**Hand-over after the visit: colour wash light for a rental company**

The customer rents stage equipment to bands, schools and churches in Brazil. Their 500 W filament lamps with colour filters run hot and need refilling with filters at each job. They want an LED PAR light that mixes its own colours. With other buyers we expect 20,000 a year.

**Light and use**
- Colours as strong as their filtered 500 W lamps; a patch about 4 m wide from 10 m.
- Full white all evening in a hall at 30 °C; 45 dB(A) at most at 1 m.
- Address, stored programs and music mode set on the light itself, in the dark.

**Standing and hanging**
- It stands on the floor, also on a 5° slope, and must not tip when a button is pressed. It also hangs from their clamps, which have M10 bolts.
- Aim from 30° below level to straight up, set without tools. Tightened by hand, it holds 3 N·m.
- Their riggers ask that hanging parts carry ten times the light's weight. A safety wire with a 6 mm karabiner must hold the light if the clamp or its mounting fails.

**Size**
- At most 310 mm wide over everything, to fit their cases; head at most 290 mm long with its cable entries; 4 kg with leads.

**Connections**
- 90 to 240 V. Their two-pin 10 A plugs (NBR 14136) have no earth.
- DMX on three-pin XLR.
- Eight lights chain from one 220 V outlet. Leads are fixed to the light, since loose ones get lost, and stand a 60 N pull.
- Indoors, IP20, IEC 60598-2-17.

**Cost and our shop**
- Factory cost at most US$80.
- We make luminaires. Our circuit-board line takes only glass-epoxy laminate, and assembly is by hand with screwdrivers.

**Design reasoning**

**What the brief asks of the head**

A 4 m patch at 10 m needs a beam of about 25° (2 × 10 m × tan 12.5° = 4.4 m). Full white all evening makes heat the main problem. With no earth in the plug, every mains part needs double insulation from any metal housing. Overhead use asks for a second suspension that doesn't rely on the first.

**One large source or many small ones**

A single 30 mm chip array needs a full collimator about 380 mm deep ((15 + 69) / tan 12.5°), which breaks the 290 mm limit. Small three-colour emitters each work with a 20 mm lens, so I take 54 of them, 3 W each, in rings of 6, 12, 18 and 18. The closest centres are 21.5 mm apart, which just clears 21 mm lens holders.

Each colour runs as nine strings of six dies at 0.3 A. Six blue or green dies take about 20 V of a 24 V supply; a seventh would leave almost nothing for the driver. The emitters draw about 54 × 0.3 A × 8.6 V = 140 W.

**Getting 140 W out through glass epoxy**

Under an 8 mm emitter, 1 mm of plain laminate has about 67 K/W (0.001 / (0.3 × 50 × 10⁻⁶)), which is 170 K at 2.6 W. So filled vias carry the heat through the board. A soft 0.5 mm silicone pad passes it to a die-cast heat sink. Thirteen pillars clamp the board on hard seats 0.45 mm high, so the screws can't crush the pad or bow the board.

The sink has 60 fins and about 0.14 m² of surface. At a 40 K rise it needs 25 W/m²K, which suits blown air. Without a fan, at about 6 W/m²K, it needs 0.58 m². That is about 1 kg more fin and takes the light past 4 kg.

One 80 mm fan, rated 64 m³/h, draws air through rear slots, over the supply, and blows it into the middle of the fins. At half that flow the emitters' 140 W warms the air by 14 K. A 0.5 mm polycarbonate shroud keeps the air between the fins until it leaves by the shoulder louvres. An upright aluminium carrier separates intake from exhaust and holds fan, supply, driver board and junction box.

**A housing that splits through its pivots**

A rolled tube with end caps needs pivot bosses, screw bosses, nut pockets and vents added one by one. At 20,000 a year and US$80, two die-cast A380 halves bring them in one shot each. Walls are 2.5 mm, and slots and louvres open along the die's pull. The seam runs through the pivots, so the square M8 nuts drop into open pockets. The panel seat at the rear needs a slide.

**Standing and hanging on the same straps**

A single yoke hangs well but needs a separate floor stand. Two steel straps, 25 × 4 mm in S355, do both: spread they stand, closed they take the M10 clamp bolt through 11 mm holes. The bowed outer strap touches the floor in the middle and the stepped inner one at its two ends, so the light rests on three places and doesn't rock.

One T-knob a side squeezes both straps against the head, with a 1 mm rubber washer between the straps and a conical one at the boss. At 1.5 N·m a knob gives about 940 N (1.5 / (0.2 × 0.008)). At a friction of 0.4 and a 9.7 mm mean radius, that holds 3.6 N·m a side.

A cast eye under the lower half, about 5.5 mm thick at its 10 mm hole, takes the safety wire. Neither knobs nor straps lie in that path.

**Mains without an earth**

If the chain's current passed through each supply, the supply would have to be sized for eight lights. A double-insulated junction box joins mains in and out and feeds a bought 24 V, 200 W class II supply by a sheathed flex. The control lead passes near the supply, so it has its own insulating sleeve. Cable glands grip the four leads in an aluminium rear panel, 48 g lighter than a steel one, which also shows a four-digit display and four keys.

**How the pieces are made**

- Shells and heat sink are die-cast, drilled and tapped. They need draft, and the fins need wide gaps.
- Straps, panel, front plate and carrier are pressed from strip or sheet. Holes keep clear of bends, and the tight bends of each strap share one radius. The clamp spacer is welded to the outer strap before painting.
- Lenses and holders are moulded in polycarbonate without undercuts. Knobs are moulded in glass-filled nylon over standard bolts.
- Pad, foam cushion, shroud and thin washers are cut from sheet on steel-rule dies. The conical washers are moulded.
- Emitters, supply, fan, junction box, display, keys, microphone, glands, leads and fasteners are bought.

**Order of assembly**

1. Pad, LED board and pillars go on the sink, then holders, lenses, foam and front plate.
2. The fitted carrier goes on the sink's back, then the supply.
3. Nuts drop into the lower shell, and the whole engine follows from above on two M4 screws.
4. The panel's leads are connected while it lies off on their slack. Then the upper shell and the panel close.
5. Washers, straps and knobs follow.

Screwdrivers do for the screws; pillars and M3 nuts also need a 5.5 mm nut driver, and the glands spanners.

**Check against the brief**

- Width: met, 286 mm over the knobs, of 310 allowed. Head length: met, 257 mm with glands, of 290.
- Mass: open. It is about 3.95 kg with cords, so the 4 kg limit is at risk and to be checked by weighing.
- Aim: met at a 46° spread, 36° below level to past straight up, with the leads untied. A wider spread brings the front legs nearer the collar and costs some downward aim: at 52° they lean about 4° further forward, which leaves 32° below level.
- Hold of 3 N·m: met by calculation, about 7 N·m; the friction value needs confirming.
- 5° slope: met by estimate at a 46° spread, about 9°. The centre of mass is 143 mm high and 24 mm behind the front feet.
- Button press: met by estimate with the straps at 52°, which still allows 30° below level. Facing down a 5° slope, the weight of 36.5 N without leads then acts 21.8 mm behind the front feet, and a key is pushed on a lever of 160 mm. So 36.5 × 21.8 / 160 = 5 N tips the light, and a key needs 1.6 N. At 46° it still takes about 2.5 N; with 2 mm straps, which put less weight low down, 1.5 N would do. A white line on the inner strap, to lie along the outer one's edge at 52°, and a mark beside it that the light stands only so are not in the model yet. The knobs also hold the straps at less, and below about 44° a key press can tip the light on such a slope. That stays open: a catch at 52° must be added, unless the customer, still to be asked, is content with the line.
- Ten times its weight: met by estimate. I estimate that a 2 mm hanging strap would yield at 130 to 200 N, four to six times the weight. A 3 mm strap, 2.25 times as strong in bending, could still yield at 290 N, eight times the weight. The 4 mm straps are four times as strong as 2 mm ones: at least 520 N, or 13 times the weight, for 8 mm more width and about 0.46 kg. Even as plain beams, without the help of their stiff corners, the two straps together yield at their 11 mm holes only at 2 × 4 × 37.3 mm³ × 355 MPa / 222 mm = 477 N, 12 times the weight. The safety wire must go in the eye and never round a strap, since it has to hold when a strap or knob fails.
- M10 clamp: the bolt fits both straps. Closed they lie 14 mm apart there, so the outer one has a 13 mm steel spacer welded to its inside. The last 1 mm lets the inner strap's edges swing past, and the bolt draws it shut. Whether the customer's bolts reach through 21 mm of straps and spacer, and then a nut, is to be checked.
- Safety wire: a 6 mm karabiner fits the eye; a drop onto the cast eye is to be tested.
- Mains range: met, 90 to 264 V. Chain of eight: met, 8 × 185 W / 220 V = 6.7 A, or 7.5 A at a power factor of 0.9. A 127 V outlet would push 13 A through the same 10 A plugs, so the rear panel must be marked beside the mains leads, which the model doesn't show yet: at most eight lights on 220 V and four on 127 V, which draw 4 × 185 W / (127 V × 0.9) = 6.5 A.
- DMX plugs, and a lit display and keys for setting on the light: met. In the dark the keys themselves are unlit; whether they are found by touch, 1 mm above the panel, is to be tried, and if not they need light. Music mode: the control board has a microphone behind a 2 mm hole in the rear panel; whether it picks out the beat over the fan is to be tested.
- IP20: met, with vents of 6.4 mm at most against a test finger of 12 mm. The rest of IEC 60598-2-17 is to be tested.
- Full white at 30 °C: missed by estimate, and to be tested. I estimate 87 °C at the emitters, and the drivers cut back when the board's sensor reaches 85 °C, so there is no margin. The pad must conduct better or the fan move more air, by an amount still to be worked out; more air may cost noise. The model has neither change yet.
- Colour strength, patch width, noise and the 60 N pull: to be tested.
- US$80: not costed. Cast halves, a stock supply and fan, and glass-epoxy boards serve it.

Two smaller weak spots remain. The knob has only about 0.7 mm of nylon over four corners of its bolt head, so its stem must be made thicker before release. The DMX cords, coiled for storage, bend at 3.4 diameters, which suits plain cord but not screened. DMX lines are normally screened, so these coils must be wider.

design.py (build123d, millimetres) builds the pieces and their assembly, and ends with product, the parts list, where each made piece names the folder of its shop programs. Its other words: bodies: what moves as one, the first standing still; joins: how the copies of a body hold; joints: a tree, each at 0 in the pose drawn; after: joints that move first; holds_by: the pair that keeps a setting, or hand, or load; lifted: off the floor for this move; flexible: thin and springy; cables: drawn only; order: each copy with the way it comes from, and how far; show: about six seconds of the product at work; comes_out: pulls right out; in_place: wound, tied or threaded where it sits; yearly: how many are made in a year; spec: the ratings, loads, sizes and flows of such a product. Part 1 of 2:

FILE: design.py
"""LED PAR stage light: 54 RGB emitters of 3 W on three constant-current drivers, in a die-cast clamshell on two strap yokes."""
import functools
import math

from build123d import *


def tan(degrees):
    return math.tan(math.radians(degrees))


def polar(radius, degrees):
    return radius * math.cos(math.radians(degrees)), radius * math.sin(math.radians(degrees))


# The head: x across, y along the beam from the rear face, z up from the seam.
LENGTH, PIVOT_Y = 234, 115
REAR_R, CREST_R, FRONT_R = 68.5, 100.5, 99.5
WALL, DRAFT = 2.5, 1.2
SCOOP_X, SCOOP_Y, SCOOP_R = 67.5, 89, 22
BAND_HALF, BAND_FLOOR_HALF, BAND_DEPTH, BAND_ROUND_Y, BAND_NOSE = 45, 40.5, 5.5, 120, 56
RIBS, RIB_PITCH, RIB_W, RIB_H = 10, 8, 2.4, 2.7
SLOTS, SLOT_Y0, SLOT_Y1 = 7, 9, 68
LOUVRE_Y, LOUVRE_PITCH, LOUVRE_W, LOUVRE_X0, LOUVRE_ENDS = 154, 10.5, 4.8, 49.5, (80, 86, 87, 87)
COLLAR_Y, COLLAR_R, COLLAR_FLAT, COLLAR_SLOPE = 190, 113, 99, 39.5
HORN_X, HORN_Z, HORN = 100, 44, 9  # the horns at the collar's front corners
MOUTH_R, GATE_W = 90, 80
PIVOT_D, PIVOT_X, STUD_HOLE = 37, 103.5, 8.6
NUT_X, NUT_AF, NUT_T = 97.5, 13, 6.5  # square nut DIN 557 M8
JOIN_BOSSES, JOIN_FLOOR, JOIN_WELL = [(91, 134), (99, 221)], 5, 9
JOIN_TAP, JOIN_DRILL, BOSS_D = 8.5, 11, 8
SINK_BOSSES = [(-102.5, 201.5), (102.5, 201.5)]  # in the lower shell, for the heat sink's feet
EYE_Y, EYE_Z, EYE_T, EYE_R, EYE_HOLE = 196, 107, 5, 10.5, 10  # under the lower shell, for a safety wire
SEAT_R, SEAT_OPENING_R, LUG_Y = 60.3, 56, 7
M3_HOLE, M4_HOLE, M3_CORE, M4_CORE = 3.4, 4.5, 2.5, 3.3
SHEET = 1

# The rear panel and what it carries, in x and z of the head.
PANEL_R = 60
PANEL_SCREWS = [(x, z) for x in (-44, 44) for z in (-33, 33)]
DMX_GLANDS, MAINS_GLANDS = [(-14, 34), (14, 34)], [(-15, -31.5), (15, -31.5)]
PG7_D, PG7_AF, PG7_H, PG7_NUT = 12.5, 15, 21, 18  # gland PG7, for cords of 3 to 6.5
PG9_D, PG9_AF, PG9_H, PG9_NUT = 15.2, 19, 23, 22  # gland PG9, for cords of 4 to 8
DMX_CORD, MAINS_CORD, BUNDLE_D = 5.6, 7, 26  # IEC 60227 cord of 2 x 1.5 mm2 is 6.8 to 8.6 across
DISPLAY_W, DISPLAY_H, DISPLAY_T, DISPLAY_Z, DIGIT_PITCH = 50.3, 19, 8, 10, 12.7
DISPLAY_PINS = [(2.54 * (k - 2.5), v) for v in (-7.62, 7.62) for k in range(6)]
KEYS, KEY_D, KEY_H, KEY_TRAVEL = [(14.7 * (k - 1.5), -12) for k in range(4)], 6.8, 10, 0.3
KEY_PINS = [(u, v) for u in (-2.5, 2.5) for v in (-6.25, 6.25)]
MICROPHONE, MIC_D, MIC_H, MIC_PORT, MIC_PINS = (-38, -8), 9.7, 6.7, 2, [(-1.27, 0), (1.27, 0)]
CONTROL_SCREWS, CONTROL_GAP = [(-31.5, DISPLAY_Z), (31.5, DISPLAY_Z)], 8
WINDOW_W, WINDOW_H, WINDOW_R = DISPLAY_W + 1.2, DISPLAY_H + 1.2, 0.5
PANEL_HOLES = [(PANEL_SCREWS, M4_HOLE), (CONTROL_SCREWS, M3_HOLE), (DMX_GLANDS, PG7_D + 0.2), (MAINS_GLANDS, PG9_D + 0.2), (KEYS, KEY_D + 1), ([MICROPHONE], MIC_PORT)]
CONTROL_W, CONTROL_H, CONTROL_R, CONTROL_Z, BOARD_T = 92, 48, 3, 3, 1.6
CONTROL_HEADER, DMX_HEADERS = (40.5, -6), [(x, 22.8) for x, z in DMX_GLANDS]

# The light engine, about the beam axis.
SINK_Y, SINK_R, SINK_FLAT, SINK_T = 196, 96.8, 94, 2.5
FOOT_X, FOOT_W, FOOT_L, FOOT_T, FOOT_WEB = 95, 12, 10, 5, 20
FINS, FIN_H, FIN_T, FIN_RADII, FIN_R = 60, 22.5, 1.2, (20, 62, 36, 62), 90
PAD_R, PAD_T, LED_BOARD_R, LED_BOARD_T, PLATE_R, PLATE_T = 93.5, 0.5, 92, 1, 96, 1.5
BOARD_SEAT_D, BOARD_SEAT_H = 6.4, 0.45  # a hard seat under each pillar, which limits the pad's squeeze
EMITTER_D, EMITTER_H, DOME_D, LEAD_SPAN, LEAD_PITCH, LEAD_H = 8, 2.5, 5.6, 14.4, 1.7, 1.2  # 3 W RGB emitter with six leads
LENS_D, LENS_SEAT, LENS_RIM, LENS_LAND_D, LENS_GAP = 20, 12.4, 1.2, 18.6, 15
CUSHION_R, CUSHION_T, CUSHION_HOLE, PILLAR_AF = 95, 2, 17.6, 5.5  # the foam is squeezed to 1.4
LED_RINGS = [(6, 21.5, 30), (12, 41.5, 15), (18, 62.5, 10), (18, 80.5, 0)]  # count, radius, first angle
LED_PLACES = [(radius, first + 360 * k / count) for count, radius, first in LED_RINGS for k in range(count)]
LEDS = [polar(*place) for place in LED_PLACES]
PLATE_PILLARS = [(0, 0), *(polar(radius, first + 60 * k) for radius, first in ((51, 0), (87.5, 30)) for k in range(6))]
WIRE_PORT, WIRE_PORT_D = (0, -52.2), 14
WIRE_PADS = [polar(4.3, 120 + 60 * k) for k in range(6)]  # plus, red, green, blue, ground, thermistor
WIRE_ENDS = [(WIRE_PORT[0] + u, WIRE_PORT[1] + v) for u, v in WIRE_PADS]
HOLDER_D, LEAD_IN, STUD_L = 21, 0.5, 6
PAD_HOLES = [(PLATE_PILLARS, BOARD_SEAT_D + 1), ([WIRE_PORT], WIRE_PORT_D)]
CUSHION_HOLES = [(PLATE_PILLARS, PILLAR_AF + 1), (LEDS, CUSHION_HOLE)]
PLATE_HOLES = [(PLATE_PILLARS, M3_HOLE), (LEDS, CUSHION_HOLE + 0.4)]
SUPPLY_W, SUPPLY_H, SUPPLY_T, SUPPLY_GAP = 101.6, 50.8, 29, 50  # open frame of 2 x 4 inch
STACK_PILLARS = [(x, z) for x in (-47.6, 47.6) for z in (-22.2, 22.2)]  # the supply's holes
FAN_S, FAN_T, FAN_P, FAN_BORE, FAN_HUB = 80, 25, 71.5, 76.4, 35  # 80 mm fan
FAN_SCREWS = [(x * FAN_P / 2, z * FAN_P / 2) for x in (-1, 1) for z in (-1, 1)]
SHROUD_R, SHROUD_T, SHROUD_HOLES = 80, 0.5, [([(0, 0)], FAN_BORE), (STACK_PILLARS, M3_HOLE), ([WIRE_PORT], WIRE_PORT_D)]
CARRIER_Y, CARRIER_R, CARRIER_STEP, CARRIER_BEND_R = 145, 97, 42, 1
EAR_W, EAR_L, EAR_R, EAR_RELIEF, EAR_ROOT = 11, 17, 2, 3, -CARRIER_BEND_R - SHEET
GROMMET_AT, GROMMET_D = (66, 36), 12
DRIVER_W, DRIVER_H, DRIVER_R, DRIVER_Z = 100, 44, 3, 57
DRIVER_SCREWS = [(-45.5, 0), (33, -9), (33, 9)]  # from the board's middle, as are its connectors
DRIVER_TERMINALS, TERMINAL_PITCH, DRIVER_HEADER, FAN_HEADER = (44, 0), 5.08, (-12, -18), (22, -18)
DRIVER_MOUNTS = [(x, DRIVER_Z + z) for x, z in DRIVER_SCREWS]
BOX_W, BOX_H, BOX_T, BOX_LUG, BOX_Z = 60, 32, 22, 2.5, -62  # junction box
BOX_SCREWS = [(side * (BOX_W / 2 + 5), BOX_Z) for side in (-1, 1)]
CARRIER_HOLES = [([(0, 0)], FAN_BORE), (FAN_SCREWS, 5.2), (STACK_PILLARS + DRIVER_MOUNTS + BOX_SCREWS, M3_HOLE), ([GROMMET_AT], GROMMET_D)]
PLATE_BOSS, PLATE_TAP, PLATE_DRILL = 10.5, 6, 8
STACK_BOSS, STACK_TAP, STACK_DRILL = SINK_Y - CARRIER_Y - FAN_T - SHROUD_T, 7, 9
HEADER_H = 10  # a header with its plug
SLEEVE_D = 5  # over the control lead: silicone-coated glass braid, bore 4, 4 kV, 180 C
TIE_W, TIE_T, TIE_LOCK, TIE_Y, TIE_PILLAR = 2.5, 1, 4.5, 104, STACK_PILLARS[3]  # the upper pillar at the supply's 24 V end
TIED_AT = polar((PILLAR_AF + SLEEVE_D) / 2, 30)  # the sleeve lies on a flat of that pillar

# Yokes and knobs, about the pivot.
STRAP_W, STRAP_T, STRAP_END, STRAP_BEND_R = 25, 4, 19, 6
CLAMP_HOLE = 11  # M10 hanging clamp
CLAMP_SPACER_D, CLAMP_SPACER_H = 18, 13  # 1 short of the gap between the closed straps, so that the inner one swings past
WASHER_D, WASHER_TIP_D, WASHER_T, INNER_X = 34, 27, 3, 106
YOKE_WASHER_D, YOKE_GAP = 24, 1  # a washer keeps the legs apart
OUTER_X = INNER_X + STRAP_T + YOKE_GAP
KNOB_X = OUTER_X + STRAP_T
INNER_DROP, STEP_HALF, STEP_H, STEP_ANGLE = 172, 41, 7, 18
OUTER_DROP, BOW_R = 183, 900
BOW_FLAT = 24  # a flat round the clamp hole, between the two bows
STEM_D, GRIP_D, GRIP_L, GRIP_Z, GROOVES, GROOVE_PITCH, GROOVE_W = 16, 18, 52, 19, 7, 6, 2
BOLT_L, BOLT_SUNK = 40, 11.5

TILT, OUTER_LEAN, INNER_LEAN, KNOB_LEANS = 12, 28, 18, (30, 23)
PIVOT_Z = INNER_DROP * math.cos(math.radians(INNER_LEAN)) + STRAP_W / 2 * math.sin(math.radians(INNER_LEAN))
PIVOT = Pos(0, 0, PIVOT_Z)
HEAD = PIVOT * Rot(TILT, 0, 0) * Pos(0, -PIVOT_Y, 0)
SIDES = (-1, 1)
UP, DOWN = (Align.CENTER, Align.CENTER, Align.MIN), (Align.CENTER, Align.CENTER, Align.MAX)


def flank(y, sunk=0):
    """Radius at y of the barrel, or of a skin sunk so far under it."""
    def outside(y):
        if y < PIVOT_Y:
            return CREST_R - (CREST_R - REAR_R) * (1 - y / PIVOT_Y) ** 2.5
        return CREST_R - (CREST_R - FRONT_R) * ((y - PIVOT_Y) / (LENGTH - PIVOT_Y)) ** 2
    return outside(y) - sunk * math.hypot(1, outside(y + 0.5) - outside(y - 0.5))


def crown(x, y, sunk):
    """The point of that skin over x, y."""
    return Vector(x, y, math.sqrt(flank(y, sunk) ** 2 - x ** 2))


def barrel(sunk):
    with BuildPart() as part:
        for y in range(-6, LENGTH + 20, 16):
            with BuildSketch(Plane((0, y, 0), (0, 0, -1), (0, 1, 0))):
                Circle(flank(y, sunk))
        loft()
    return part.part


def drafted(x, y, w, l, r, z0, z1=CREST_R + 5, lean=DRAFT):
    """A block of w x l with round corners at z0, which widens toward z1 by lean degrees a side."""
    more = abs(z1 - z0) * tan(lean)
    with BuildPart() as part:
        with BuildSketch(Plane((x, y, z1), (1, 0, 0), (0, 0, z0 - z1))):
            RectangleRounded(w + 2 * more, l + 2 * more, r + more)
        extrude(amount=abs(z1 - z0), taper=lean)
    return part.part


def slab(y0, y1, rear_lean=DRAFT, z0=-5):
    """All that lies between two cross walls, which lean together from the seam."""
    top = CREST_R + 5
    with BuildPart() as part:
        with BuildSketch(Plane.YZ):
            Polygon(*((y0 + z * tan(rear_lean), z) for z in (top, z0)), *((y1 - z * tan(DRAFT), z) for z in (z0, top)), align=None)
        extrude(amount=COLLAR_R + 5, both=True)
    return part.part


def collar(sunk):
    """The front collar: round cheeks, and flats that run out into the barrel."""
    flat = COLLAR_FLAT - sunk
    with BuildPart() as part:
        with BuildSketch(Plane.XZ):
            Rectangle(3 * COLLAR_R, 2 * flat * math.cos(math.radians(COLLAR_SLOPE)))
            Circle(COLLAR_R - sunk, mode=Mode.INTERSECT)
            for slope in (-COLLAR_SLOPE, COLLAR_SLOPE):
                Rectangle(3 * COLLAR_R, 2 * flat, rotation=slope, mode=Mode.INTERSECT)
        extrude(amount=-LENGTH - 5)
        add(slab(COLLAR_Y + sunk, LENGTH + 9), mode=Mode.INTERSECT)
    return part.part


def scoops(more):
    return [drafted(side * (SCOOP_X + 40), SCOOP_Y - 60, 80 + 2 * more, 120 + 2 * more, SCOOP_R + more, -6) for side in SIDES]


def band(more):
    """The sunk band along the crown, with sloping sides and a round nose."""
    def rim(sunk, z=None):
        inward = (BAND_HALF - BAND_FLOOR_HALF) * sunk / BAND_DEPTH - 1.3 * more
        half, nose = BAND_HALF - inward, BAND_NOSE - inward / 2
        side = [(half, -3 + (BAND_ROUND_Y + 3) * k / 8) for k in range(9)]
        end = [(half * math.cos(k * math.pi / 12), BAND_ROUND_Y + nose * math.sin(k * math.pi / 12)) for k in range(13)]
        runs = [[crown(x, y, sunk) if z is None else Vector(x, y, z) for x, y in run] for run in (side, end, [(-x, y) for x, y in side[::-1]])]
        return Wire([*(Edge.make_spline(run, parameters=list(range(len(run)))) for run in runs), Edge.make_line(runs[2][-1], runs[0][0])])
    low = BAND_DEPTH + more + 1
    return Solid.make_loft([rim(low, 20), rim(low), rim(-1), rim(-1, CREST_R + 9)], ruled=True) - barrel(BAND_DEPTH + more)


def rib(x):
    top, root = BAND_DEPTH - RIB_H, BAND_DEPTH + WALL + 1.5
    corners = [(-RIB_W / 2, top), (RIB_W / 2, top), (RIB_W / 2 + 0.4, root), (-RIB_W / 2 - 0.4, root)]
    return Solid.make_loft([Wire.make_polygon([crown(x + u, y, sunk) for u, sunk in corners]) for y in range(-2, BAND_ROUND_Y + BAND_NOSE + 15, 15)])


def axle(radius, y0, y1):
    """A cylinder on the beam axis."""
    return Solid.make_cylinder(radius, y1 - y0, Plane(origin=(0, y0, 0), x_dir=(0, 0, -1), z_dir=(0, 1, 0)))


def gate_land(y0, y1):
    """The stretch of the front lip where the metal flows in and the runner is trimmed off"""
    return axle(MOUTH_R + WALL, y0, y1) & Solid.make_box(GATE_W, LENGTH, CREST_R, Plane((-GATE_W / 2, y0 - 1, 0)))


@functools.cache
def shell_outside():
    """A shell as the cavity and the rear slide form it, not yet hollow."""
    with BuildPart() as part:
        add(barrel(0))
        add(collar(0))
        add([drafted(side * HORN_X, LENGTH - HORN / 2, HORN + 1, HORN + 4, 1.5, HORN_Z, 20) for side in SIDES])
        add(scoops(0), mode=Mode.SUBTRACT)
        with Locations((0, PIVOT_Y, 0)):
            pivots = Cylinder(PIVOT_D / 2, 3 * PIVOT_X, rotation=(0, 90, 0), mode=Mode.PRIVATE)
        add(pivots & drafted(0, PIVOT_Y, 2 * PIVOT_X - 0.5, 2 * PIVOT_D, 2, PIVOT_D / 2 + 1, -1, 0.7))
        add(band(0), mode=Mode.SUBTRACT)
        add(drafted(0, (SLOT_Y0 + SLOT_Y1) / 2, SLOTS * RIB_PITCH - 2, SLOT_Y1 - SLOT_Y0 - 2, 0.5, 40), mode=Mode.SUBTRACT)
        add([rib(RIB_PITCH * (k - (RIBS - 1) / 2)) for k in range(RIBS)])
        add([drafted(side * (LOUVRE_X0 + end) / 2, LOUVRE_Y + k * LOUVRE_PITCH, end - LOUVRE_X0, LOUVRE_W, 1, 40, lean=1) for side in SIDES for k, end in enumerate(LOUVRE_ENDS)], mode=Mode.SUBTRACT)
        add(slab(0, LENGTH, 0, 0), mode=Mode.INTERSECT)
        add(axle(SEAT_R, -1, SHEET), mode=Mode.SUBTRACT)
        add(gate_land(LENGTH - 3, LENGTH))
    return part.part


def nut_pocket(side):
    """Walls that keep a pivot nut from turning, and a web that it lies on"""
    x = side * (NUT_X - NUT_T / 2)
    with BuildPart() as part:
        add(drafted(x + side * 3, PIVOT_Y, NUT_T + 2 * WALL + 6, NUT_AF + 2 * WALL, 2, 0))
        add(drafted(x - side * 0.25, PIVOT_Y, NUT_T - 1.3, NUT_AF - 1.1, 0.2, 50, -1), mode=Mode.SUBTRACT)
        add(drafted(x, PIVOT_Y, NUT_T + 3, 2, 0.5, NUT_AF / 2 + 0.3))
    return part.part


@functools.cache
def shell_room():
    """The room inside, as the core forms it."""
    with BuildPart() as part:
        add(barrel(WALL))
        add(collar(WALL))
        add([*scoops(WALL), band(WALL)], mode=Mode.SUBTRACT)
        add(slab(SHEET + WALL, LENGTH - WALL), mode=Mode.INTERSECT)
        lugs = [drafted(x + math.copysign(10, x), LUG_Y - 5, 30, 10, 2, z - 5) for x, z in PANEL_SCREWS if z > 0]
        add(lugs, mode=Mode.SUBTRACT)
        add([axle(SEAT_OPENING_R, SHEET, LUG_Y - 1) - lugs, axle(MOUTH_R, LENGTH - 9, LENGTH + 40)])
        add([nut_pocket(side) for side in SIDES], mode=Mode.SUBTRACT)
        with Locations((0, PIVOT_Y, 0)):
            Cylinder(STUD_HOLE / 2, 2 * PIVOT_X + 10, rotation=(0, 90, 0))
    return part.part


def join_places():
    return [(side * x, y) for x, y in JOIN_BOSSES for side in SIDES]


def boss(x, y, across, z0=0):
    """A screw boss that stands on the seam and runs into the wall."""
    return drafted(x + math.copysign(6, x), y, across + 12, across, across / 2 - 0.1, z0, 70)


def safety_eye():
    """The lug for a safety wire, before it is drilled"""
    root = CREST_R - WALL - 1
    with BuildPart() as eye:
        with BuildSketch(Plane.YZ):
            with Locations((EYE_Y, EYE_Z)):
                Circle(EYE_R)
            Polygon((EYE_Y - 2 * EYE_R, root), (EYE_Y + 2 * EYE_R, root), (EYE_Y, EYE_Z), align=None)
            make_hull()
        extrude(amount=EYE_T, both=True)
        add(drafted(0, EYE_Y, EYE_T, 5 * EYE_R, 1, EYE_Z + EYE_R + 1, root - 1), mode=Mode.INTERSECT)
    return eye.part


def tapped_bosses(upper):
    return join_places() if upper else SINK_BOSSES


def shell_forms(upper):
    """Outside and room of one shell. The upper has bosses to tap; the lower has wells for the screws, bosses for the sink and the safety eye"""
    outside, room = shell_outside(), shell_room()
    for x, y in tapped_bosses(upper):
        room -= boss(x, y, BOSS_D)
    if not upper:
        outside += safety_eye()
        for x, y in join_places():
            room -= boss(x, y, JOIN_WELL + 2 * WALL, SHEET if y < CARRIER_Y else 0)
            outside -= Pos(x, y, JOIN_FLOOR) * Cone(JOIN_WELL / 2, JOIN_WELL / 2 + 60 * tan(DRAFT), 60, align=UP)
            outside -= Pos(x, y, -1) * Cone(M4_HOLE / 2, M4_HOLE / 2 + 0.15, JOIN_FLOOR + 2, align=UP)
    return outside, room


def make_shell(upper):
    outside, room = shell_forms(upper)
    with BuildPart() as shell:
        add(outside - room)
        with Locations(*[Location((x, SHEET, z), (-90, 0, 0)) for x, z in PANEL_SCREWS if z > 0]):
            Cylinder(2, LUG_Y + 1, align=UP, mode=Mode.SUBTRACT)  # M4
        with Locations(*tapped_bosses(upper)):
            Cylinder(2, JOIN_TAP, align=UP, mode=Mode.SUBTRACT)  # M4
            Cylinder(M4_CORE / 2, JOIN_DRILL, align=UP, mode=Mode.SUBTRACT)
        if not upper:
            with Locations((0, EYE_Y, EYE_Z)):
                Cylinder(EYE_HOLE / 2, 2 * EYE_T, rotation=(0, 90, 0), mode=Mode.SUBTRACT)
    return shell.part


def make_upper_shell():
    return make_shell(True)


def make_lower_shell():
    return make_shell(False)  # taken as the upper one turned over


def pierce(holes):
    """Round holes, as (places, diameter), to take out of a sketch."""
    with BuildSketch() as sketch:
        for places, d in holes:
            with Locations(*places):
                Circle(d / 2)
    return sketch.sketch


def disc(radius, thickness, holes):
    with BuildPart() as part:
        with BuildSketch():
            Circle(radius)
            add(pierce(holes), mode=Mode.SUBTRACT)
        extrude(amount=thickness)
    return part.part


def make_rear_panel():
    with BuildPart() as panel:
        add(disc(PANEL_R, SHEET, PANEL_HOLES))
        with BuildSketch():
            with Locations((0, DISPLAY_Z)):
                RectangleRounded(WINDOW_W, WINDOW_H, WINDOW_R)
        extrude(amount=SHEET, mode=Mode.SUBTRACT)
    return panel.part


def yoke(outline, drop):
    """A strap along the inside of an outline, with round ends, pivot holes and the clamp hole."""
    with BuildPart() as strap:
        with BuildSketch(Plane.XZ):
            add(outline)
            offset(amount=-STRAP_T, kind=Kind.INTERSECTION, mode=Mode.SUBTRACT)
        extrude(amount=STRAP_W / 2, both=True)
        with BuildSketch(Plane.YZ):
            with Locations((0, STRAP_END - STRAP_W / 2)):
                Circle(STRAP_W / 2)
                Rectangle(STRAP_W, 2 * drop, align=(Align.CENTER, Align.MAX))
            Circle(STUD_HOLE / 2, mode=Mode.SUBTRACT)
        extrude(amount=KNOB_X + 1, both=True, mode=Mode.INTERSECT)
        Cylinder(CLAMP_HOLE / 2, 2 * drop, align=DOWN, mode=Mode.SUBTRACT)
    return strap.part

def make_outer_yoke():
    """The bowed strap and the clamp spacer welded to its inside, drawn as one piece"""
    with BuildSketch() as outline:
        with Locations((0, BOW_R - OUTER_DROP)):
            SlotCenterToCenter(BOW_FLAT, 2 * BOW_R)
        Rectangle(2 * KNOB_X, 3 * OUTER_DROP, mode=Mode.INTERSECT)
        fillet(outline.vertices().group_by(Axis.Y)[1], STRAP_BEND_R + STRAP_T)
    spacer = Cylinder(CLAMP_SPACER_D / 2, CLAMP_SPACER_H, align=UP) - Cylinder(CLAMP_HOLE / 2, CLAMP_SPACER_H, align=UP)
    return yoke(outline.sketch, OUTER_DROP) + Pos(0, 0, STRAP_T - OUTER_DROP) * spacer


def make_inner_yoke():
    half = [(STEP_HALF, STEP_H - INNER_DROP), (STEP_HALF + STEP_H / tan(STEP_ANGLE), -INNER_DROP), (INNER_X + STRAP_T, -INNER_DROP), (INNER_X + STRAP_T, INNER_DROP)]
    with BuildSketch() as outline:
        Polygon(*half, *((-x, z) for x, z in half[::-1]), align=None)
        fillet(outline.vertices().group_by(Axis.Y)[1], STRAP_BEND_R)
        fillet(outline.vertices().group_by(Axis.Y)[0], STRAP_BEND_R + STRAP_T)
    return yoke(outline.sketch, INNER_DROP)


def make_friction_washer():
    with BuildPart() as washer:
        Cone(WASHER_D / 2, WASHER_TIP_D / 2, WASHER_T, align=UP)
        Cylinder(STUD_HOLE / 2, WASHER_T, align=UP, mode=Mode.SUBTRACT)
    return washer.part


def make_yoke_washer():
    return disc(YOKE_WASHER_D / 2, YOKE_GAP, [([(0, 0)], STUD_HOLE)])

def knob_outside():
    """A T-handle on its stem. The grooves run deep between side walls, to core it out."""
    with BuildPart() as knob:
        with BuildSketch(Plane.XY.offset(GRIP_Z)):
            SlotOverall(GRIP_L, GRIP_D)
            split(bisect_by=Plane.XZ)
        revolve(axis=Axis((0, 0, GRIP_Z), (1, 0, 0)))
        Cone(STEM_D / 2, STEM_D / 2 + GRIP_Z * tan(0.7), GRIP_Z, align=UP)
        for x in (GROOVE_PITCH * (k - (GROOVES - 1) / 2) for k in range(GROOVES)):
            add(drafted(x, 0, GROOVE_W, GRIP_D + 2, 0.5, GRIP_Z + 2.5, GRIP_Z + GRIP_D, 0.7), mode=Mode.SUBTRACT)
            add(drafted(x, 0, GROOVE_W - 0.3, GRIP_D - 6, 0.5, GRIP_Z - (4.5 if abs(x) > STEM_D / 2 else 1.2), GRIP_Z + 3, 0.7), mode=Mode.SUBTRACT)
        add([drafted(side * (GRIP_L / 2 - 4), 0, 1.5, 7, 0.5, GRIP_Z + 3.5, 0, 0.7) for side in SIDES], mode=Mode.SUBTRACT)  # each end is cored from behind
    return knob.part


def make_knob():
    return knob_outside() - Pos(0, 0, BOLT_SUNK) * make_knob_bolt()


def sink_blank():
    """The heat sink as cast: LED face on z = 0 with the board's seats on it, fins toward -z, and a foot at each side that stands on the seam"""
    with BuildPart() as sink:
        Cylinder(SINK_R, SINK_T, align=DOWN)
        Box(2 * SINK_R + 1, 2 * SINK_FLAT, SINK_T, align=DOWN, mode=Mode.INTERSECT)
        Box(2 * (FOOT_X + FOOT_W), FOOT_WEB, SINK_T, align=(Align.CENTER, Align.MAX, Align.MAX))
        for k in range(FINS):
            angle = 360 * k / FINS
            start = max(FIN_RADII) if abs(angle - 270) < 10 else FIN_RADII[k % 4]  # three start beyond the wire port
            add(drafted((start + FIN_R) / 2, 0, FIN_R - start, FIN_T, 0.5, -SINK_T - FIN_H, -1).rotate(Axis.Z, angle))
        back = sink.faces().filter_by(Plane.XY).sort_by(SortBy.AREA)[-2]
        fillet([edge for root in back.inner_wires() for edge in root.edges()], 0.8)
        for places, tall in ((STACK_PILLARS, STACK_BOSS), (PLATE_PILLARS, PLATE_BOSS)):
            with Locations(*places):
                Cone(3.2, 3.2 + tall * tan(1.5), tall, align=DOWN)
        with Locations(*PLATE_PILLARS):
            Cone(BOARD_SEAT_D / 2 + BOARD_SEAT_H * tan(15), BOARD_SEAT_D / 2, BOARD_SEAT_H, align=UP)
        with BuildSketch(Plane.XZ):
            with GridLocations(2 * FOOT_X + FOOT_W, 0, 2, 1):
                Trapezoid(FOOT_W, FOOT_L, 88, align=(Align.CENTER, Align.MIN))
        extrude(amount=FOOT_T)
        with Locations(WIRE_PORT):
            Cone(WIRE_PORT_D / 2 + 0.3, WIRE_PORT_D / 2, 2 * SINK_T, align=DOWN, mode=Mode.SUBTRACT)
    return sink.part


def make_heat_sink():
    with BuildPart() as sink:
        add(sink_blank())
        with Locations(*[(x, y, BOARD_SEAT_H) for x, y in PLATE_PILLARS]):
            Cylinder(1.5, PLATE_TAP, align=DOWN, mode=Mode.SUBTRACT)  # M3
            Cylinder(M3_CORE / 2, PLATE_DRILL, align=DOWN, mode=Mode.SUBTRACT)
        with Locations(*[(x, y, -STACK_BOSS) for x, y in STACK_PILLARS]):
            Cylinder(1.5, STACK_TAP, align=UP, mode=Mode.SUBTRACT)  # M3
            Cylinder(M3_CORE / 2, STACK_DRILL, align=UP, mode=Mode.SUBTRACT)
        with Locations(*[(x, 0, y - SINK_Y) for x, y in SINK_BOSSES]):
            Cylinder(M4_HOLE / 2, 2 * FOOT_T, rotation=(90, 0, 0), mode=Mode.SUBTRACT)
    return sink.part


def make_thermal_pad():
    return disc(PAD_R, PAD_T, PAD_HOLES)


def make_shroud():
    """Roofs the fins round the fan, so that the air runs their whole length"""
    return disc(SHROUD_R, SHROUD_T, SHROUD_HOLES)


def make_led_board():
    return disc(LED_BOARD_R, LED_BOARD_T, [(PLATE_PILLARS, 3.2), (WIRE_ENDS, 1.6)])


def make_front_plate():
    return disc(PLATE_R, PLATE_T, PLATE_HOLES)


def make_cushion():
    """Foam under the front plate: it presses each lens on its holder, and so the board on its pad at each emitter"""
    return disc(CUSHION_R, CUSHION_T, CUSHION_HOLES)


def make_lens():
    """A collimator that reflects inside its flank, for a beam of 25 degrees; z = 0 is the LED board"""
    base, top, r, land = EMITTER_H + 0.2, LENS_SEAT + LENS_RIM, LENS_D / 2, LENS_LAND_D / 2
    with BuildPart() as lens:
        with BuildSketch(Plane.XZ):
            with BuildLine():
                ThreePointArc((4.2, base), (7.2, 7), (land, LENS_SEAT - 1))
                Polyline((land, LENS_SEAT - 1), (land, LENS_SEAT), (r, LENS_SEAT), (r, top), (3, top), (2.8, 9.5), (0, 9.5), (0, 6.2))
                TangentArc((0, 6.2), (3, 7.6), tangent=(1, 0))
                Polyline((3, 7.6), (3.2, base), (4.2, base))
            make_face()
        revolve(axis=Axis.Z)
    return lens.part


def holder_cone():
    bore, mouth = EMITTER_D / 2 + 0.05, LENS_LAND_D / 2 + 0.1
    with BuildPart() as cone:
        with BuildSketch(Plane.XZ):
            Polygon((bore + 0.3, 0), (5.4, 0), (5.5, 1.2), (HOLDER_D / 2, 9.6), (HOLDER_D / 2, LENS_SEAT), (mouth, LENS_SEAT), (mouth - 0.05, 10), (4.8, EMITTER_H + 0.1), (bore, EMITTER_H), (bore, LEAD_IN), align=None)
        revolve(axis=Axis.Z)
    return cone.part


def make_lens_holder():
    """Its bore centres on the emitter's body and two notches straddle the leads; its mouth centres the lens and carries it by the rim"""
    with BuildPart() as holder:
        add(holder_cone())
        with BuildSketch(Plane.YZ):
            Trapezoid(3 * LEAD_PITCH + 0.3, LEAD_H + 0.3, 85, align=(Align.CENTER, Align.MIN))
        extrude(amount=HOLDER_D, both=True, mode=Mode.SUBTRACT)
    return holder.part


def carrier_outline():
    """A disc that fills the barrel and steps under its bands, notched for the ears"""
    ear_x = JOIN_BOSSES[0][0]
    inner, outer = ear_x - EAR_W / 2, ear_x + EAR_W / 2
    notch = [(inner - EAR_RELIEF, EAR_ROOT - EAR_RELIEF), (inner, EAR_ROOT - EAR_RELIEF), (inner, EAR_ROOT), (outer + 1, EAR_ROOT), (outer + 1, EAR_L + EAR_RELIEF), (inner - EAR_RELIEF, EAR_L + EAR_RELIEF)]
    with BuildSketch() as outline:
        Circle(CARRIER_R)
        Rectangle(2 * CARRIER_STEP, 3 * CARRIER_R, mode=Mode.SUBTRACT)
        Circle(CARRIER_R - BAND_DEPTH)
        Rectangle(2 * outer, 3 * CARRIER_R, mode=Mode.INTERSECT)
        for side in SIDES:
            Polygon(*[(side * x, y) for x, y in notch][::side], align=None, mode=Mode.SUBTRACT)
        fillet([corner for corner in outline.vertices() if corner.Y > EAR_ROOT + 1 or abs(corner.X) < ear_x and corner.Y < EAR_ROOT - 1], 1.2)
    return outline.sketch


def make_carrier():
    """The baffle between intake and exhaust. Its two ears are clamped between the shells"""
    ear_x, ear_y = JOIN_BOSSES[0]
    with BuildPart() as carrier:
        with BuildSketch():
            add(carrier_outline())
            add(pierce(CARRIER_HOLES), mode=Mode.SUBTRACT)
        extrude(amount=SHEET)
        for side in SIDES:
            revolve(carrier.faces().sort_by_distance((side * ear_x, EAR_ROOT + 1, SHEET / 2))[0], Axis((0, EAR_ROOT, -EAR_ROOT), (1, 0, 0)), 90)
            with BuildSketch(Plane.XZ) as ear:
                with Locations((side * ear_x, -EAR_ROOT)):
                    Rectangle(EAR_W, EAR_L + EAR_ROOT, align=(Align.CENTER, Align.MIN))
                fillet(ear.vertices().group_by(Axis.Y)[-1], EAR_R)
                add(pierce([([(side * ear_x, CARRIER_Y - ear_y)], M4_HOLE)]), mode=Mode.SUBTRACT)
            extrude(amount=SHEET)
    return carrier.part


def make_control_board():
    """Parts side up; display and keys are soldered under it. Its y is the head's -z"""
    with BuildPart() as board:
        with BuildSketch():
            with Locations((0, -CONTROL_Z)):
                RectangleRounded(CONTROL_W, CONTROL_H, CONTROL_R)
            for places, pins, d in ((CONTROL_SCREWS, [(0, 0)], 3.2), ([(0, DISPLAY_Z)], DISPLAY_PINS, 1), (KEYS, KEY_PINS, 1.3), ([MICROPHONE], MIC_PINS, 1)):
                with Locations(*[(x + u, -z - v) for x, z in places for u, v in pins]):
                    Circle(d / 2, mode=Mode.SUBTRACT)
        extrude(amount=BOARD_T)
    return board.part


def make_driver_board():
    """Parts side up"""
    with BuildPart() as board:
        with BuildSketch():
            RectangleRounded(DRIVER_W, DRIVER_H, DRIVER_R)
            add(pierce([(DRIVER_SCREWS, 3.2)]), mode=Mode.SUBTRACT)
        extrude(amount=BOARD_T)
    return board.part


# Bought parts

def hexagon(across_flats, z, height):
    with BuildPart() as part:
        with Locations((0, 0, z)):
            Cylinder(0.58 * across_flats, height, align=UP)
        chamfer(part.edges().filter_by(GeomType.CIRCLE), 0.06 * across_flats)
        with BuildSketch(Plane.XY.offset(z)):
            RegularPolygon(across_flats / 2, 6, major_radius=False)
        extrude(amount=height, mode=Mode.INTERSECT)
    return part.part


def make_screw(d, length):
    head, high = {3: (5.6, 2.4), 4: (8, 3.1), 4.8: (9.1, 4)}[d]
    with BuildPart() as screw:
        Cylinder(head / 2, high, align=UP)
        fillet(screw.edges().sort_by(Axis.Z)[-1], 0.55 * high)
        with Locations((0, 0, high)):
            for angle in (0, 90):
                Box(head / 2, d / 4, high / 2, rotation=(0, 0, angle), align=DOWN, mode=Mode.SUBTRACT)
        Cylinder(d / 2, length, align=DOWN)
    return screw.part


def make_knob_bolt():
    return hexagon(NUT_AF, 0, 5.3) + Cylinder(4, BOLT_L, align=DOWN)


def make_nut(across_flats, height, d):
    return hexagon(across_flats, 0, height) - Cylinder(d / 2, height, align=UP)


def make_square_nut():
    with BuildPart() as nut:
        Cylinder(0.75 * NUT_AF, NUT_T, align=UP)
        chamfer(nut.edges().sort_by(Axis.Z)[-1], 0.28 * NUT_AF)
        Box(NUT_AF, NUT_AF, NUT_T, align=UP, mode=Mode.INTERSECT)
        Cylinder(4, NUT_T, align=UP, mode=Mode.SUBTRACT)
    return nut.part


def make_pillar(length):
    with BuildPart() as pillar:
        add(hexagon(PILLAR_AF, 0, length))
        Cylinder(1.5, STUD_L, align=DOWN)
        with Locations((0, 0, length)):
            Cylinder(1.5, STUD_L, align=DOWN, mode=Mode.SUBTRACT)
    return pillar.part


def make_gland(d, across_flats, height, cord):
    """Body, rubber seal and dome nut, tightened on a cord and drawn as one piece"""
    with BuildPart() as gland:
        Cylinder(across_flats / 2 - 0.2, height, align=UP)
        fillet(gland.edges().sort_by(Axis.Z)[-1], 3.5)
        add([hexagon(across_flats, 0, 5), hexagon(across_flats, 6, 7.5)], rotation=(0, 0, 30))
        Cylinder(d / 2, 8, align=DOWN)
        Cylinder(cord / 2, 3 * height, mode=Mode.SUBTRACT)
    return gland.part


def make_emitter():
    """A round body on its heat slug, a dome over the three dies, and three leads to each side."""
    with BuildPart() as emitter:
        with Locations((0, 0, EMITTER_H)):
            Sphere(DOME_D / 2, arc_size1=0, align=UP)
        Cylinder(EMITTER_D / 2, EMITTER_H, align=UP)
        with GridLocations(0, LEAD_PITCH, 1, 3):
            Box(LEAD_SPAN - 4, 1, LEAD_H, align=UP)
            Box(LEAD_SPAN, 1, 0.3, align=UP)
    return emitter.part


BOX_ENTRIES = [(-1, -8), (1, -8), (-1, 8)]  # end and place across of the grips: mains out, mains in, the supply's flex


def make_junction_box():
    """Shut, with a lug at each end; its lid, terminals and cord grips are not drawn"""
    with BuildPart() as box:
        Box(BOX_W, BOX_H, BOX_T, align=UP)
        fillet(box.edges().filter_by(Axis.Z), 3)
        with BuildSketch():
            SlotCenterToCenter(2 * BOX_SCREWS[1][0], 9)
            add(pierce([([(x, 0) for x, z in BOX_SCREWS], M3_HOLE)]), mode=Mode.SUBTRACT)
        extrude(amount=BOX_LUG)
        with Locations(*[(end * BOX_W / 2, v, BOX_T / 2) for end, v in BOX_ENTRIES]):
            Cylinder(MAINS_CORD / 2, 8, rotation=(0, 90, 0), mode=Mode.SUBTRACT)
    return box.part


def make_grommet():
    with BuildPart() as grommet:
        with Locations((0, 0, SHEET / 2)):
            Cylinder(GROMMET_D / 2 + 2, SHEET + 4)
            fillet(grommet.edges().filter_by(GeomType.CIRCLE), 1.2)
            Cylinder(GROMMET_D, SHEET, mode=Mode.SUBTRACT)
            Cylinder(GROMMET_D / 2, SHEET)
            Cylinder(GROMMET_D / 2 - 2, 9, mode=Mode.SUBTRACT)
    return grommet.part


def make_display_segments():
    bars = [(0, v, 0) for v in (-6.5, 0, 6.5)] + [(u + v * tan(10), v, 80) for u in (-3.4, 3.4) for v in (-3.25, 3.25)]
    with BuildPart() as segments:
        with BuildSketch(Plane.XY.offset(DISPLAY_T)):
            with GridLocations(DIGIT_PITCH, 0, 4, 1):
                for u, v, angle in bars:
                    with Locations((u if angle else v * tan(10), v)):
                        SlotOverall(5.4, 1.2, rotation=angle)
        extrude(amount=-0.5)
    return segments.part


def make_display():
    with BuildPart() as display:
        Box(DISPLAY_W, DISPLAY_H, DISPLAY_T, align=UP)
        with Locations(*DISPLAY_PINS):
            Cylinder(0.25, 3, align=DOWN)
        add(make_display_segments(), mode=Mode.SUBTRACT)
    return display.part


def make_key_switch():
    with BuildPart() as switch:
        Box(12, 12, 3.5, align=UP)
        with Locations((0, 0, 2.2)):
            Cylinder(KEY_D / 2 + 0.1, 2, align=UP, mode=Mode.SUBTRACT)
        with Locations(*[(u, v, -1) for u, v in KEY_PINS]):
            Box(1, 0.6, 4.6)
    return switch.part


def make_key_button():
    with BuildPart() as button:
        with Locations((0, 0, KEY_H)):
            Cylinder(KEY_D / 2, KEY_H - 2.2 - KEY_TRAVEL, align=DOWN)
        fillet(button.edges().sort_by(Axis.Z)[-1], 0.5)
    return button.part


def make_microphone():
    """An electret capsule, which hears through its port in the rear panel"""
    with BuildPart() as microphone:
        Cylinder(MIC_D / 2, MIC_H, align=UP)
        with Locations(*MIC_PINS):
            Cylinder(0.25, 3, align=DOWN)
    return microphone.part


def make_fan_frame():
    """Air leaves by the struts, at z = 0."""
    with BuildPart() as frame:
        with BuildSketch(Plane.XY, Plane.XY.offset(FAN_T - 4)):
            RectangleRounded(FAN_S, FAN_S, 3.5)
        extrude(amount=4)
        Cylinder(FAN_S / 2 - 0.2, FAN_T, align=UP)
        Cylinder(FAN_BORE / 2, FAN_T, align=UP, mode=Mode.SUBTRACT)
        Cylinder(FAN_HUB / 2, 3, align=UP)
        for angle in (0, 90):
            Box(FAN_BORE + 1, 4, 3, rotation=(0, 0, angle), align=UP)
        with Locations(*FAN_SCREWS):
            Cylinder(2.15, FAN_T, align=UP, mode=Mode.SUBTRACT)
    return frame.part


def make_fan_rotor():
    with BuildPart() as rotor:
        with Locations((0, 0, 14)):
            Cylinder(FAN_HUB / 2, 21.2)
            with PolarLocations(26, 7):
                Box(23, 24, 1.2, rotation=(40, 0, 0))
            Cylinder(FAN_BORE / 2 - 1, 21.2, mode=Mode.INTERSECT)
    return rotor.part


TERMINALS, TERMINAL_H = {"L": (-45, -4.75), "N": (-45, 4.75), "+": (45, -4.75), "-": (45, 4.75)}, 14


def make_supply():
    """A board with transformer, capacitor and two cooling plates; a mains socket at one end, 24 V terminals at the other."""
    with BuildPart() as supply:
        with BuildSketch():
            Rectangle(SUPPLY_W, SUPPLY_H)
            add(pierce([(STACK_PILLARS, M3_HOLE)]), mode=Mode.SUBTRACT)
        extrude(amount=BOARD_T)
        with Locations((14, 0)):
            Box(32, 30, SUPPLY_T - 2, align=UP)
        with Locations((-18, 0)):
            Cylinder(11, SUPPLY_T - 2, align=UP)
        with GridLocations(0, SUPPLY_H - 6, 1, 2):
            Box(66, 3, SUPPLY_T, align=UP)
        with Locations(*TERMINALS.values()):
            Box(11, 9, TERMINAL_H, align=UP)
    return supply.part


def sleeve(z, cord):
    """The ribbed bend relief of a moulded connector, from z toward the cord."""
    with BuildPart() as part:
        with Locations((0, 0, z)):
            Cone(cord / 2 + 2, cord / 2 + 0.6, 14, align=UP)
        for k in range(4):
            with Locations((0, 0, z + 1.5 + 3.2 * k)):
                Cylinder(cord / 2 + 3.4 - 0.45 * k, 1.8, align=UP)
    return part.part


PIN_D, PIN_L, PIN_PITCH, PLUG_W, PLUG_T = 4, 19, 19, 35, 13.7  # two-pin plug of 10 A with bare pins, NBR 14136 face
PLUG_L, SOCKET_L, XLR_L, XLR_D, XLR_NOSE_D = 40, 32, 42, 19, 15.8  # XLR to IEC 61076-2-103
XLR_PINS = [(-4.05, 0), (4.05, 0), (0, -3.8)]


def make_mains_plug():
    with BuildPart() as plug:
        for z, w, t in ((0, PLUG_W, PLUG_T), (18, PLUG_W, PLUG_T), (18.5, PLUG_W + 2, PLUG_T + 2), (32, 26, PLUG_T + 1), (PLUG_L, 17, 13)):
            with BuildSketch(Plane.XY.offset(z)) as section:
                Polygon(*((s * u, s * v) for s in (1, -1) for u, v in ((w / 2 - t / 3, -t / 2), (w / 2, 0), (w / 2 - t / 3, t / 2))), align=None)
                fillet(section.vertices(), 1.5)
        loft(ruled=True)
        with Locations(*[(0, side * 7.7, z) for side in SIDES for z in range(21, 33, 2)]):
            Box(14, 1, 0.9)
        add(sleeve(PLUG_L, MAINS_CORD))
    return plug.part


def make_plug_pins():
    with BuildPart() as pins:
        with GridLocations(PIN_PITCH, 0, 2, 1):
            Cylinder(PIN_D / 2, PIN_L, align=DOWN)
        fillet(pins.edges().group_by(Axis.Z)[0], 1.6)
    return pins.part


def make_mains_socket():
    with BuildPart() as socket:
        for z, w, t in ((0, PLUG_W - 1, 12.5), (12, PLUG_W - 1, 12.5), (12.5, PLUG_W, 15), (22, PLUG_W - 3, 15), (SOCKET_L, 17, 13)):
            with BuildSketch(Plane.XY.offset(z)):
                RectangleRounded(w, t, 4)
        loft(ruled=True)
        with GridLocations(PIN_PITCH, 0, 2, 1):
            Cylinder(PIN_D / 2 + 0.5, PIN_L + 1, align=UP, mode=Mode.SUBTRACT)
        add(sleeve(SOCKET_L, MAINS_CORD))
    return socket.part


def make_xlr(male):
    r, nose = XLR_D / 2, (XLR_D if male else XLR_NOSE_D) / 2
    with BuildPart() as xlr:
        with BuildSketch(Plane.XZ):
            Polygon((0, 0), (nose, 0), (nose, 12), (r + 0.6, 12), (r + 0.6, 15), (r, 15), (r - 0.5, XLR_L - 7), (6.5, XLR_L), (0, XLR_L), align=None)
        revolve(axis=Axis.Z)
        with Locations(*[(0, side * r, z) for side in SIDES for z in range(22, 35, 3)]):
            Box(XLR_D, 3, 1.4, mode=Mode.SUBTRACT)
        if male:
            Cylinder(XLR_NOSE_D / 2 + 0.1, 14, align=UP, mode=Mode.SUBTRACT)
        with Locations(*[(u, v, 14) for u, v in XLR_PINS]):
            Cylinder(1.2, 10 if male else 14, align=DOWN, mode=Mode.ADD if male else Mode.SUBTRACT)
        add(sleeve(XLR_L, DMX_CORD))
    return xlr.part

def make_cable_tie(bundle):
    with BuildPart() as tie:
        Cylinder(bundle / 2 + 1.2, 3.6)
        with Locations((bundle / 2 + 3, 0, 0)):
            Box(6, 6.4, 6.2)
            Box(12, 1.2, 3.6, align=(Align.MIN, Align.CENTER, Align.CENTER))
        Cylinder(bundle / 2, 9, mode=Mode.SUBTRACT)
    return tie.part


def make_lead_tie():
    """Pulled tight round a supply pillar and the control lead's sleeve, its tail cut off"""
    with BuildSketch() as held:
        RegularPolygon(PILLAR_AF / 2, 6, major_radius=False)
        with Locations(TIED_AT):
            Circle(SLEEVE_D / 2)
        make_hull()
    with BuildPart() as tie:
        with BuildSketch():
            offset(held.sketch, TIE_T)
            add(held.sketch, mode=Mode.SUBTRACT)
        extrude(amount=TIE_W / 2, both=True)
        with Locations((0, -PILLAR_AF / 2 - TIE_T / 2)):
            Box(TIE_LOCK, TIE_LOCK, TIE_LOCK, align=(Align.CENTER, Align.MAX, Align.CENTER))
    return tie.part


def forward(y, x=0, z=0):
    """A place in the head whose z points along the beam."""
    return HEAD * Location((x, y, z), (-90, 0, 0))


def rearward(y, x=0, z=0):
    return HEAD * Location((x, y, z), (90, 0, 0))


def outward(side, x, lean=-TILT):
    """A place on the pivot axis whose z points away from the head."""
    return PIVOT * Rot(-lean, 0, 0) * Location((side * x, 0, 0), (0, side * 90, 0))


def aimed(origin, toward, across):
    z = (Vector(toward) - Vector(origin)).normalized()
    return Location(Plane(origin, Vector(across) - z * z.dot(Vector(across)), z))


BOARD_Y, CONTROL_Y = SINK_Y + BOARD_SEAT_H + LED_BOARD_T, SHEET + CONTROL_GAP
SUPPLY_Y, DRIVER_Y = CARRIER_Y - SHEET - SUPPLY_GAP, CARRIER_Y - SHEET - CONTROL_GAP
OPTICS = [forward(BOARD_Y) * Rot(0, 0, angle) * Pos(radius, 0) * Rot(0, 0, 90) for radius, angle in LED_PLACES]
TOP_TIE, LOW_TIE = aimed((-4, -175, 115), (-3, -183, 109), (1, 0, 0.1)), aimed((-49, -168, 32), (-58, -165, 28), (-0.5, -1, 0.3))
PLUG, SOCKET = aimed((-8, -230, 73), (-3, -186, 103), (1, -0.5, 1.1)), aimed((19, -220, 100), (1, -182, 118), (1, 0.3, -1.2))

XLR_OUT, XLR_IN = aimed((-103, -190, 8), (-56, -174, 23), (0, -0.5, 1)), aimed((-101, -108, 10), (-87, -150, 21), (0, 0, 1))

if __name__ == "__main__":
    emitter, lens, holder, knob, bolt = make_emitter(), make_lens(), make_lens_holder(), make_knob(), make_knob_bolt()
    m3, m3_short, m3_long, m4, m4_long, fan_screw = make_screw(3, 6), make_screw(3, 5), make_screw(3, 8), make_screw(4, 8), make_screw(4, 12), make_screw(4.8, 9.5)
    nut, m3_nut, spacer, washer, yoke_washer = make_square_nut(), make_nut(5.5, 2.4, 3), make_nut(PILLAR_AF, CONTROL_GAP, 3), make_friction_washer(), make_yoke_washer()
    plate_pillar, fan_pillar, supply_pillar = make_pillar(LENS_GAP), make_pillar(FAN_T), make_pillar(SUPPLY_GAP)
    dmx_gland, dmx_locknut = make_gland(PG7_D, PG7_AF, PG7_H, DMX_CORD), make_nut(PG7_NUT, 5, PG7_D)
    mains_gland, mains_locknut = make_gland(PG9_D, PG9_AF, PG9_H, MAINS_CORD), make_nut(PG9_NUT, 5, PG9_D)
    switch, button, tie = make_key_switch(), make_key_button(), make_cable_tie(BUNDLE_D)
    assembly = Compound(children=[
        PIVOT * Rot(-OUTER_LEAN, 0, 0) * make_outer_yoke(),  # Outer yoke-1
        PIVOT * Rot(INNER_LEAN, 0, 0) * make_inner_yoke(),  # Inner yoke-1
        HEAD * make_upper_shell(),  # Upper shell-1
        HEAD * Rot(0, 180, 0) * make_lower_shell(),  # Lower shell-1
        *[HEAD * Location((x, y, -JOIN_FLOOR), (180, 0, 0)) * m4_long for x, y in join_places()],  # Shell screw
        *[outward(side, NUT_X - NUT_T) * nut for side in SIDES],  # Pivot nut
        *[outward(side, INNER_X - WASHER_T) * washer for side in SIDES],  # Friction washer
        *[outward(side, OUTER_X - YOKE_GAP) * yoke_washer for side in SIDES],  # Yoke washer
        *[outward(side, KNOB_X, 90 - lean) * knob for side, lean in zip(SIDES, KNOB_LEANS)],  # Knob
        *[outward(side, KNOB_X + BOLT_SUNK, 90 - lean) * bolt for side, lean in zip(SIDES, KNOB_LEANS)],  # Knob bolt
        forward(SINK_Y) * make_heat_sink(),  # Heat sink-1
        *[HEAD * Pos(x, y, FOOT_T) * m4_long for x, y in SINK_BOSSES],  # Sink screw
        forward(SINK_Y) * make_thermal_pad(),  # Thermal pad-1
        forward(SINK_Y + BOARD_SEAT_H) * make_led_board(),  # LED board-1
        *[place * emitter for place in OPTICS],  # Emitter
        *[forward(BOARD_Y, x, z) * plate_pillar for x, z in PLATE_PILLARS],  # Plate pillar
        *[place * holder for place in OPTICS],  # Lens holder
        *[place * lens for place in OPTICS],  # Lens
        forward(BOARD_Y + LENS_GAP - CUSHION_T) * make_cushion(),  # Cushion-1
        forward(BOARD_Y + LENS_GAP) * make_front_plate(),  # Front plate-1
        *[forward(BOARD_Y + LENS_GAP + PLATE_T, x, z) * m3 for x, z in PLATE_PILLARS],  # Plate screw
        forward(CARRIER_Y + FAN_T) * make_shroud(),  # Shroud-1
        *[rearward(CARRIER_Y + FAN_T, x, z) * fan_pillar for x, z in STACK_PILLARS],  # Fan pillar
        rearward(CARRIER_Y) * make_carrier(),  # Carrier-1
        rearward(CARRIER_Y, *GROMMET_AT) * make_grommet(),  # Grommet-1
        rearward(CARRIER_Y + FAN_T) * make_fan_frame(),  # Fan frame-1
        rearward(CARRIER_Y + FAN_T) * make_fan_rotor(),  # Fan rotor-1
        *[rearward(CARRIER_Y - SHEET, x, z) * fan_screw for x, z in FAN_SCREWS],  # Fan screw
        *[rearward(CARRIER_Y - SHEET, x, z) * spacer for x, z in DRIVER_MOUNTS],  # Driver spacer
        *[forward(CARRIER_Y, x, z) * m3_short for x, z in DRIVER_MOUNTS],  # Carrier screw
        rearward(DRIVER_Y, 0, DRIVER_Z) * make_driver_board(),  # Driver board-1
        *[rearward(DRIVER_Y - BOARD_T, x, z) * m3_short for x, z in DRIVER_MOUNTS],  # Driver screw
        rearward(CARRIER_Y - SHEET, 0, BOX_Z) * make_junction_box(),  # Junction box-1
        *[rearward(CARRIER_Y - SHEET - BOX_LUG, x, z) * m3_long for x, z in BOX_SCREWS],  # Box screw
        *[forward(CARRIER_Y, x, z) * m3_nut for x, z in BOX_SCREWS],  # Box nut
        *[rearward(CARRIER_Y - SHEET, x, z) * supply_pillar for x, z in STACK_PILLARS],  # Supply pillar
        rearward(SUPPLY_Y) * make_supply(),  # Power supply-1
        *[rearward(SUPPLY_Y - BOARD_T, x, z) * m3 for x, z in STACK_PILLARS],  # Supply screw
        rearward(TIE_Y, *TIE_PILLAR) * make_lead_tie(),  # Lead tie-1
        rearward(SHEET) * make_rear_panel(),  # Rear panel-1
        *[rearward(0, x, z) * m4 for x, z in PANEL_SCREWS],  # Panel screw
        *[rearward(0, x, z) * dmx_gland for x, z in DMX_GLANDS],  # DMX gland
        *[rearward(0, x, z) * mains_gland for x, z in MAINS_GLANDS],  # Mains gland
        *[forward(SHEET, x, z) * dmx_locknut for x, z in DMX_GLANDS],  # Gland locknut
        *[forward(SHEET, x, z) * mains_locknut for x, z in MAINS_GLANDS],  # Mains locknut
        *[forward(SHEET, x, z) * spacer for x, z in CONTROL_SCREWS],  # Board spacer
        *[rearward(0, x, z) * m3_short for x, z in CONTROL_SCREWS],  # Spacer screw
        forward(CONTROL_Y) * make_control_board(),  # Control board-1
        *[forward(CONTROL_Y + BOARD_T, x, z) * m3_short for x, z in CONTROL_SCREWS],  # Board screw
        rearward(CONTROL_Y, 0, DISPLAY_Z) * make_display(),  # Display-1
        rearward(CONTROL_Y, 0, DISPLAY_Z) * make_display_segments(),  # Display segments-1
        *[rearward(CONTROL_Y, x, z) * switch for x, z in KEYS],  # Key switch
        *[rearward(CONTROL_Y, x, z) * button for x, z in KEYS],  # Key button
        rearward(CONTROL_Y, *MICROPHONE) * make_microphone(),  # Microphone-1
        PLUG * make_mains_plug(),  # Mains plug-1
        PLUG * make_plug_pins(),  # Plug pins-1
        SOCKET * make_mains_socket(),  # Mains socket-1
        XLR_IN * make_xlr(True),  # DMX plug-1
        XLR_OUT * make_xlr(False),  # DMX socket-1
        *[place * tie for place in (TOP_TIE, LOW_TIE)],  # Cable tie
    ])


def copies(name, count):
    return [f"{name}-{k + 1}" for k in range(count)]


def in_head(x, y, z):
    return list((HEAD * Pos(x, y, z)).position)


def on(place, x=0, y=0, z=0):
    return list((place * Pos(x, y, z)).position)


def cable(d, colour, head, floor=()):
    """A cord through points of the head, then through points that stay with the stand. At each it follows the arc through its neighbours."""
    points = [("head", in_head(*p)) for p in head] + [("stand", list(p)) for p in floor]
    runs = [Vector(b) - Vector(a) for (_, a), (_, b) in zip(points, points[1:])]
    ways = [(a / a.length ** 2 + b / b.length ** 2).normalized() for a, b in zip([runs[0], *runs], [*runs, runs[-1]])]
    return {"d": d, "finish": f"{colour} plastic", "through": [[body, p, list(way)] for (body, p), way in zip(points, ways)]}


def lead(d, inside, gland, coil, end, length):
    """From its stripped end in the head, through its gland and round the coil to its connector."""
    x, z = gland
    return cable(d, "black", [*inside, *((x, y, z) for y in (20, 9, 4 - PG9_H, -PG9_H))], [*coil, on(end, z=length + 16), on(end, z=length)])
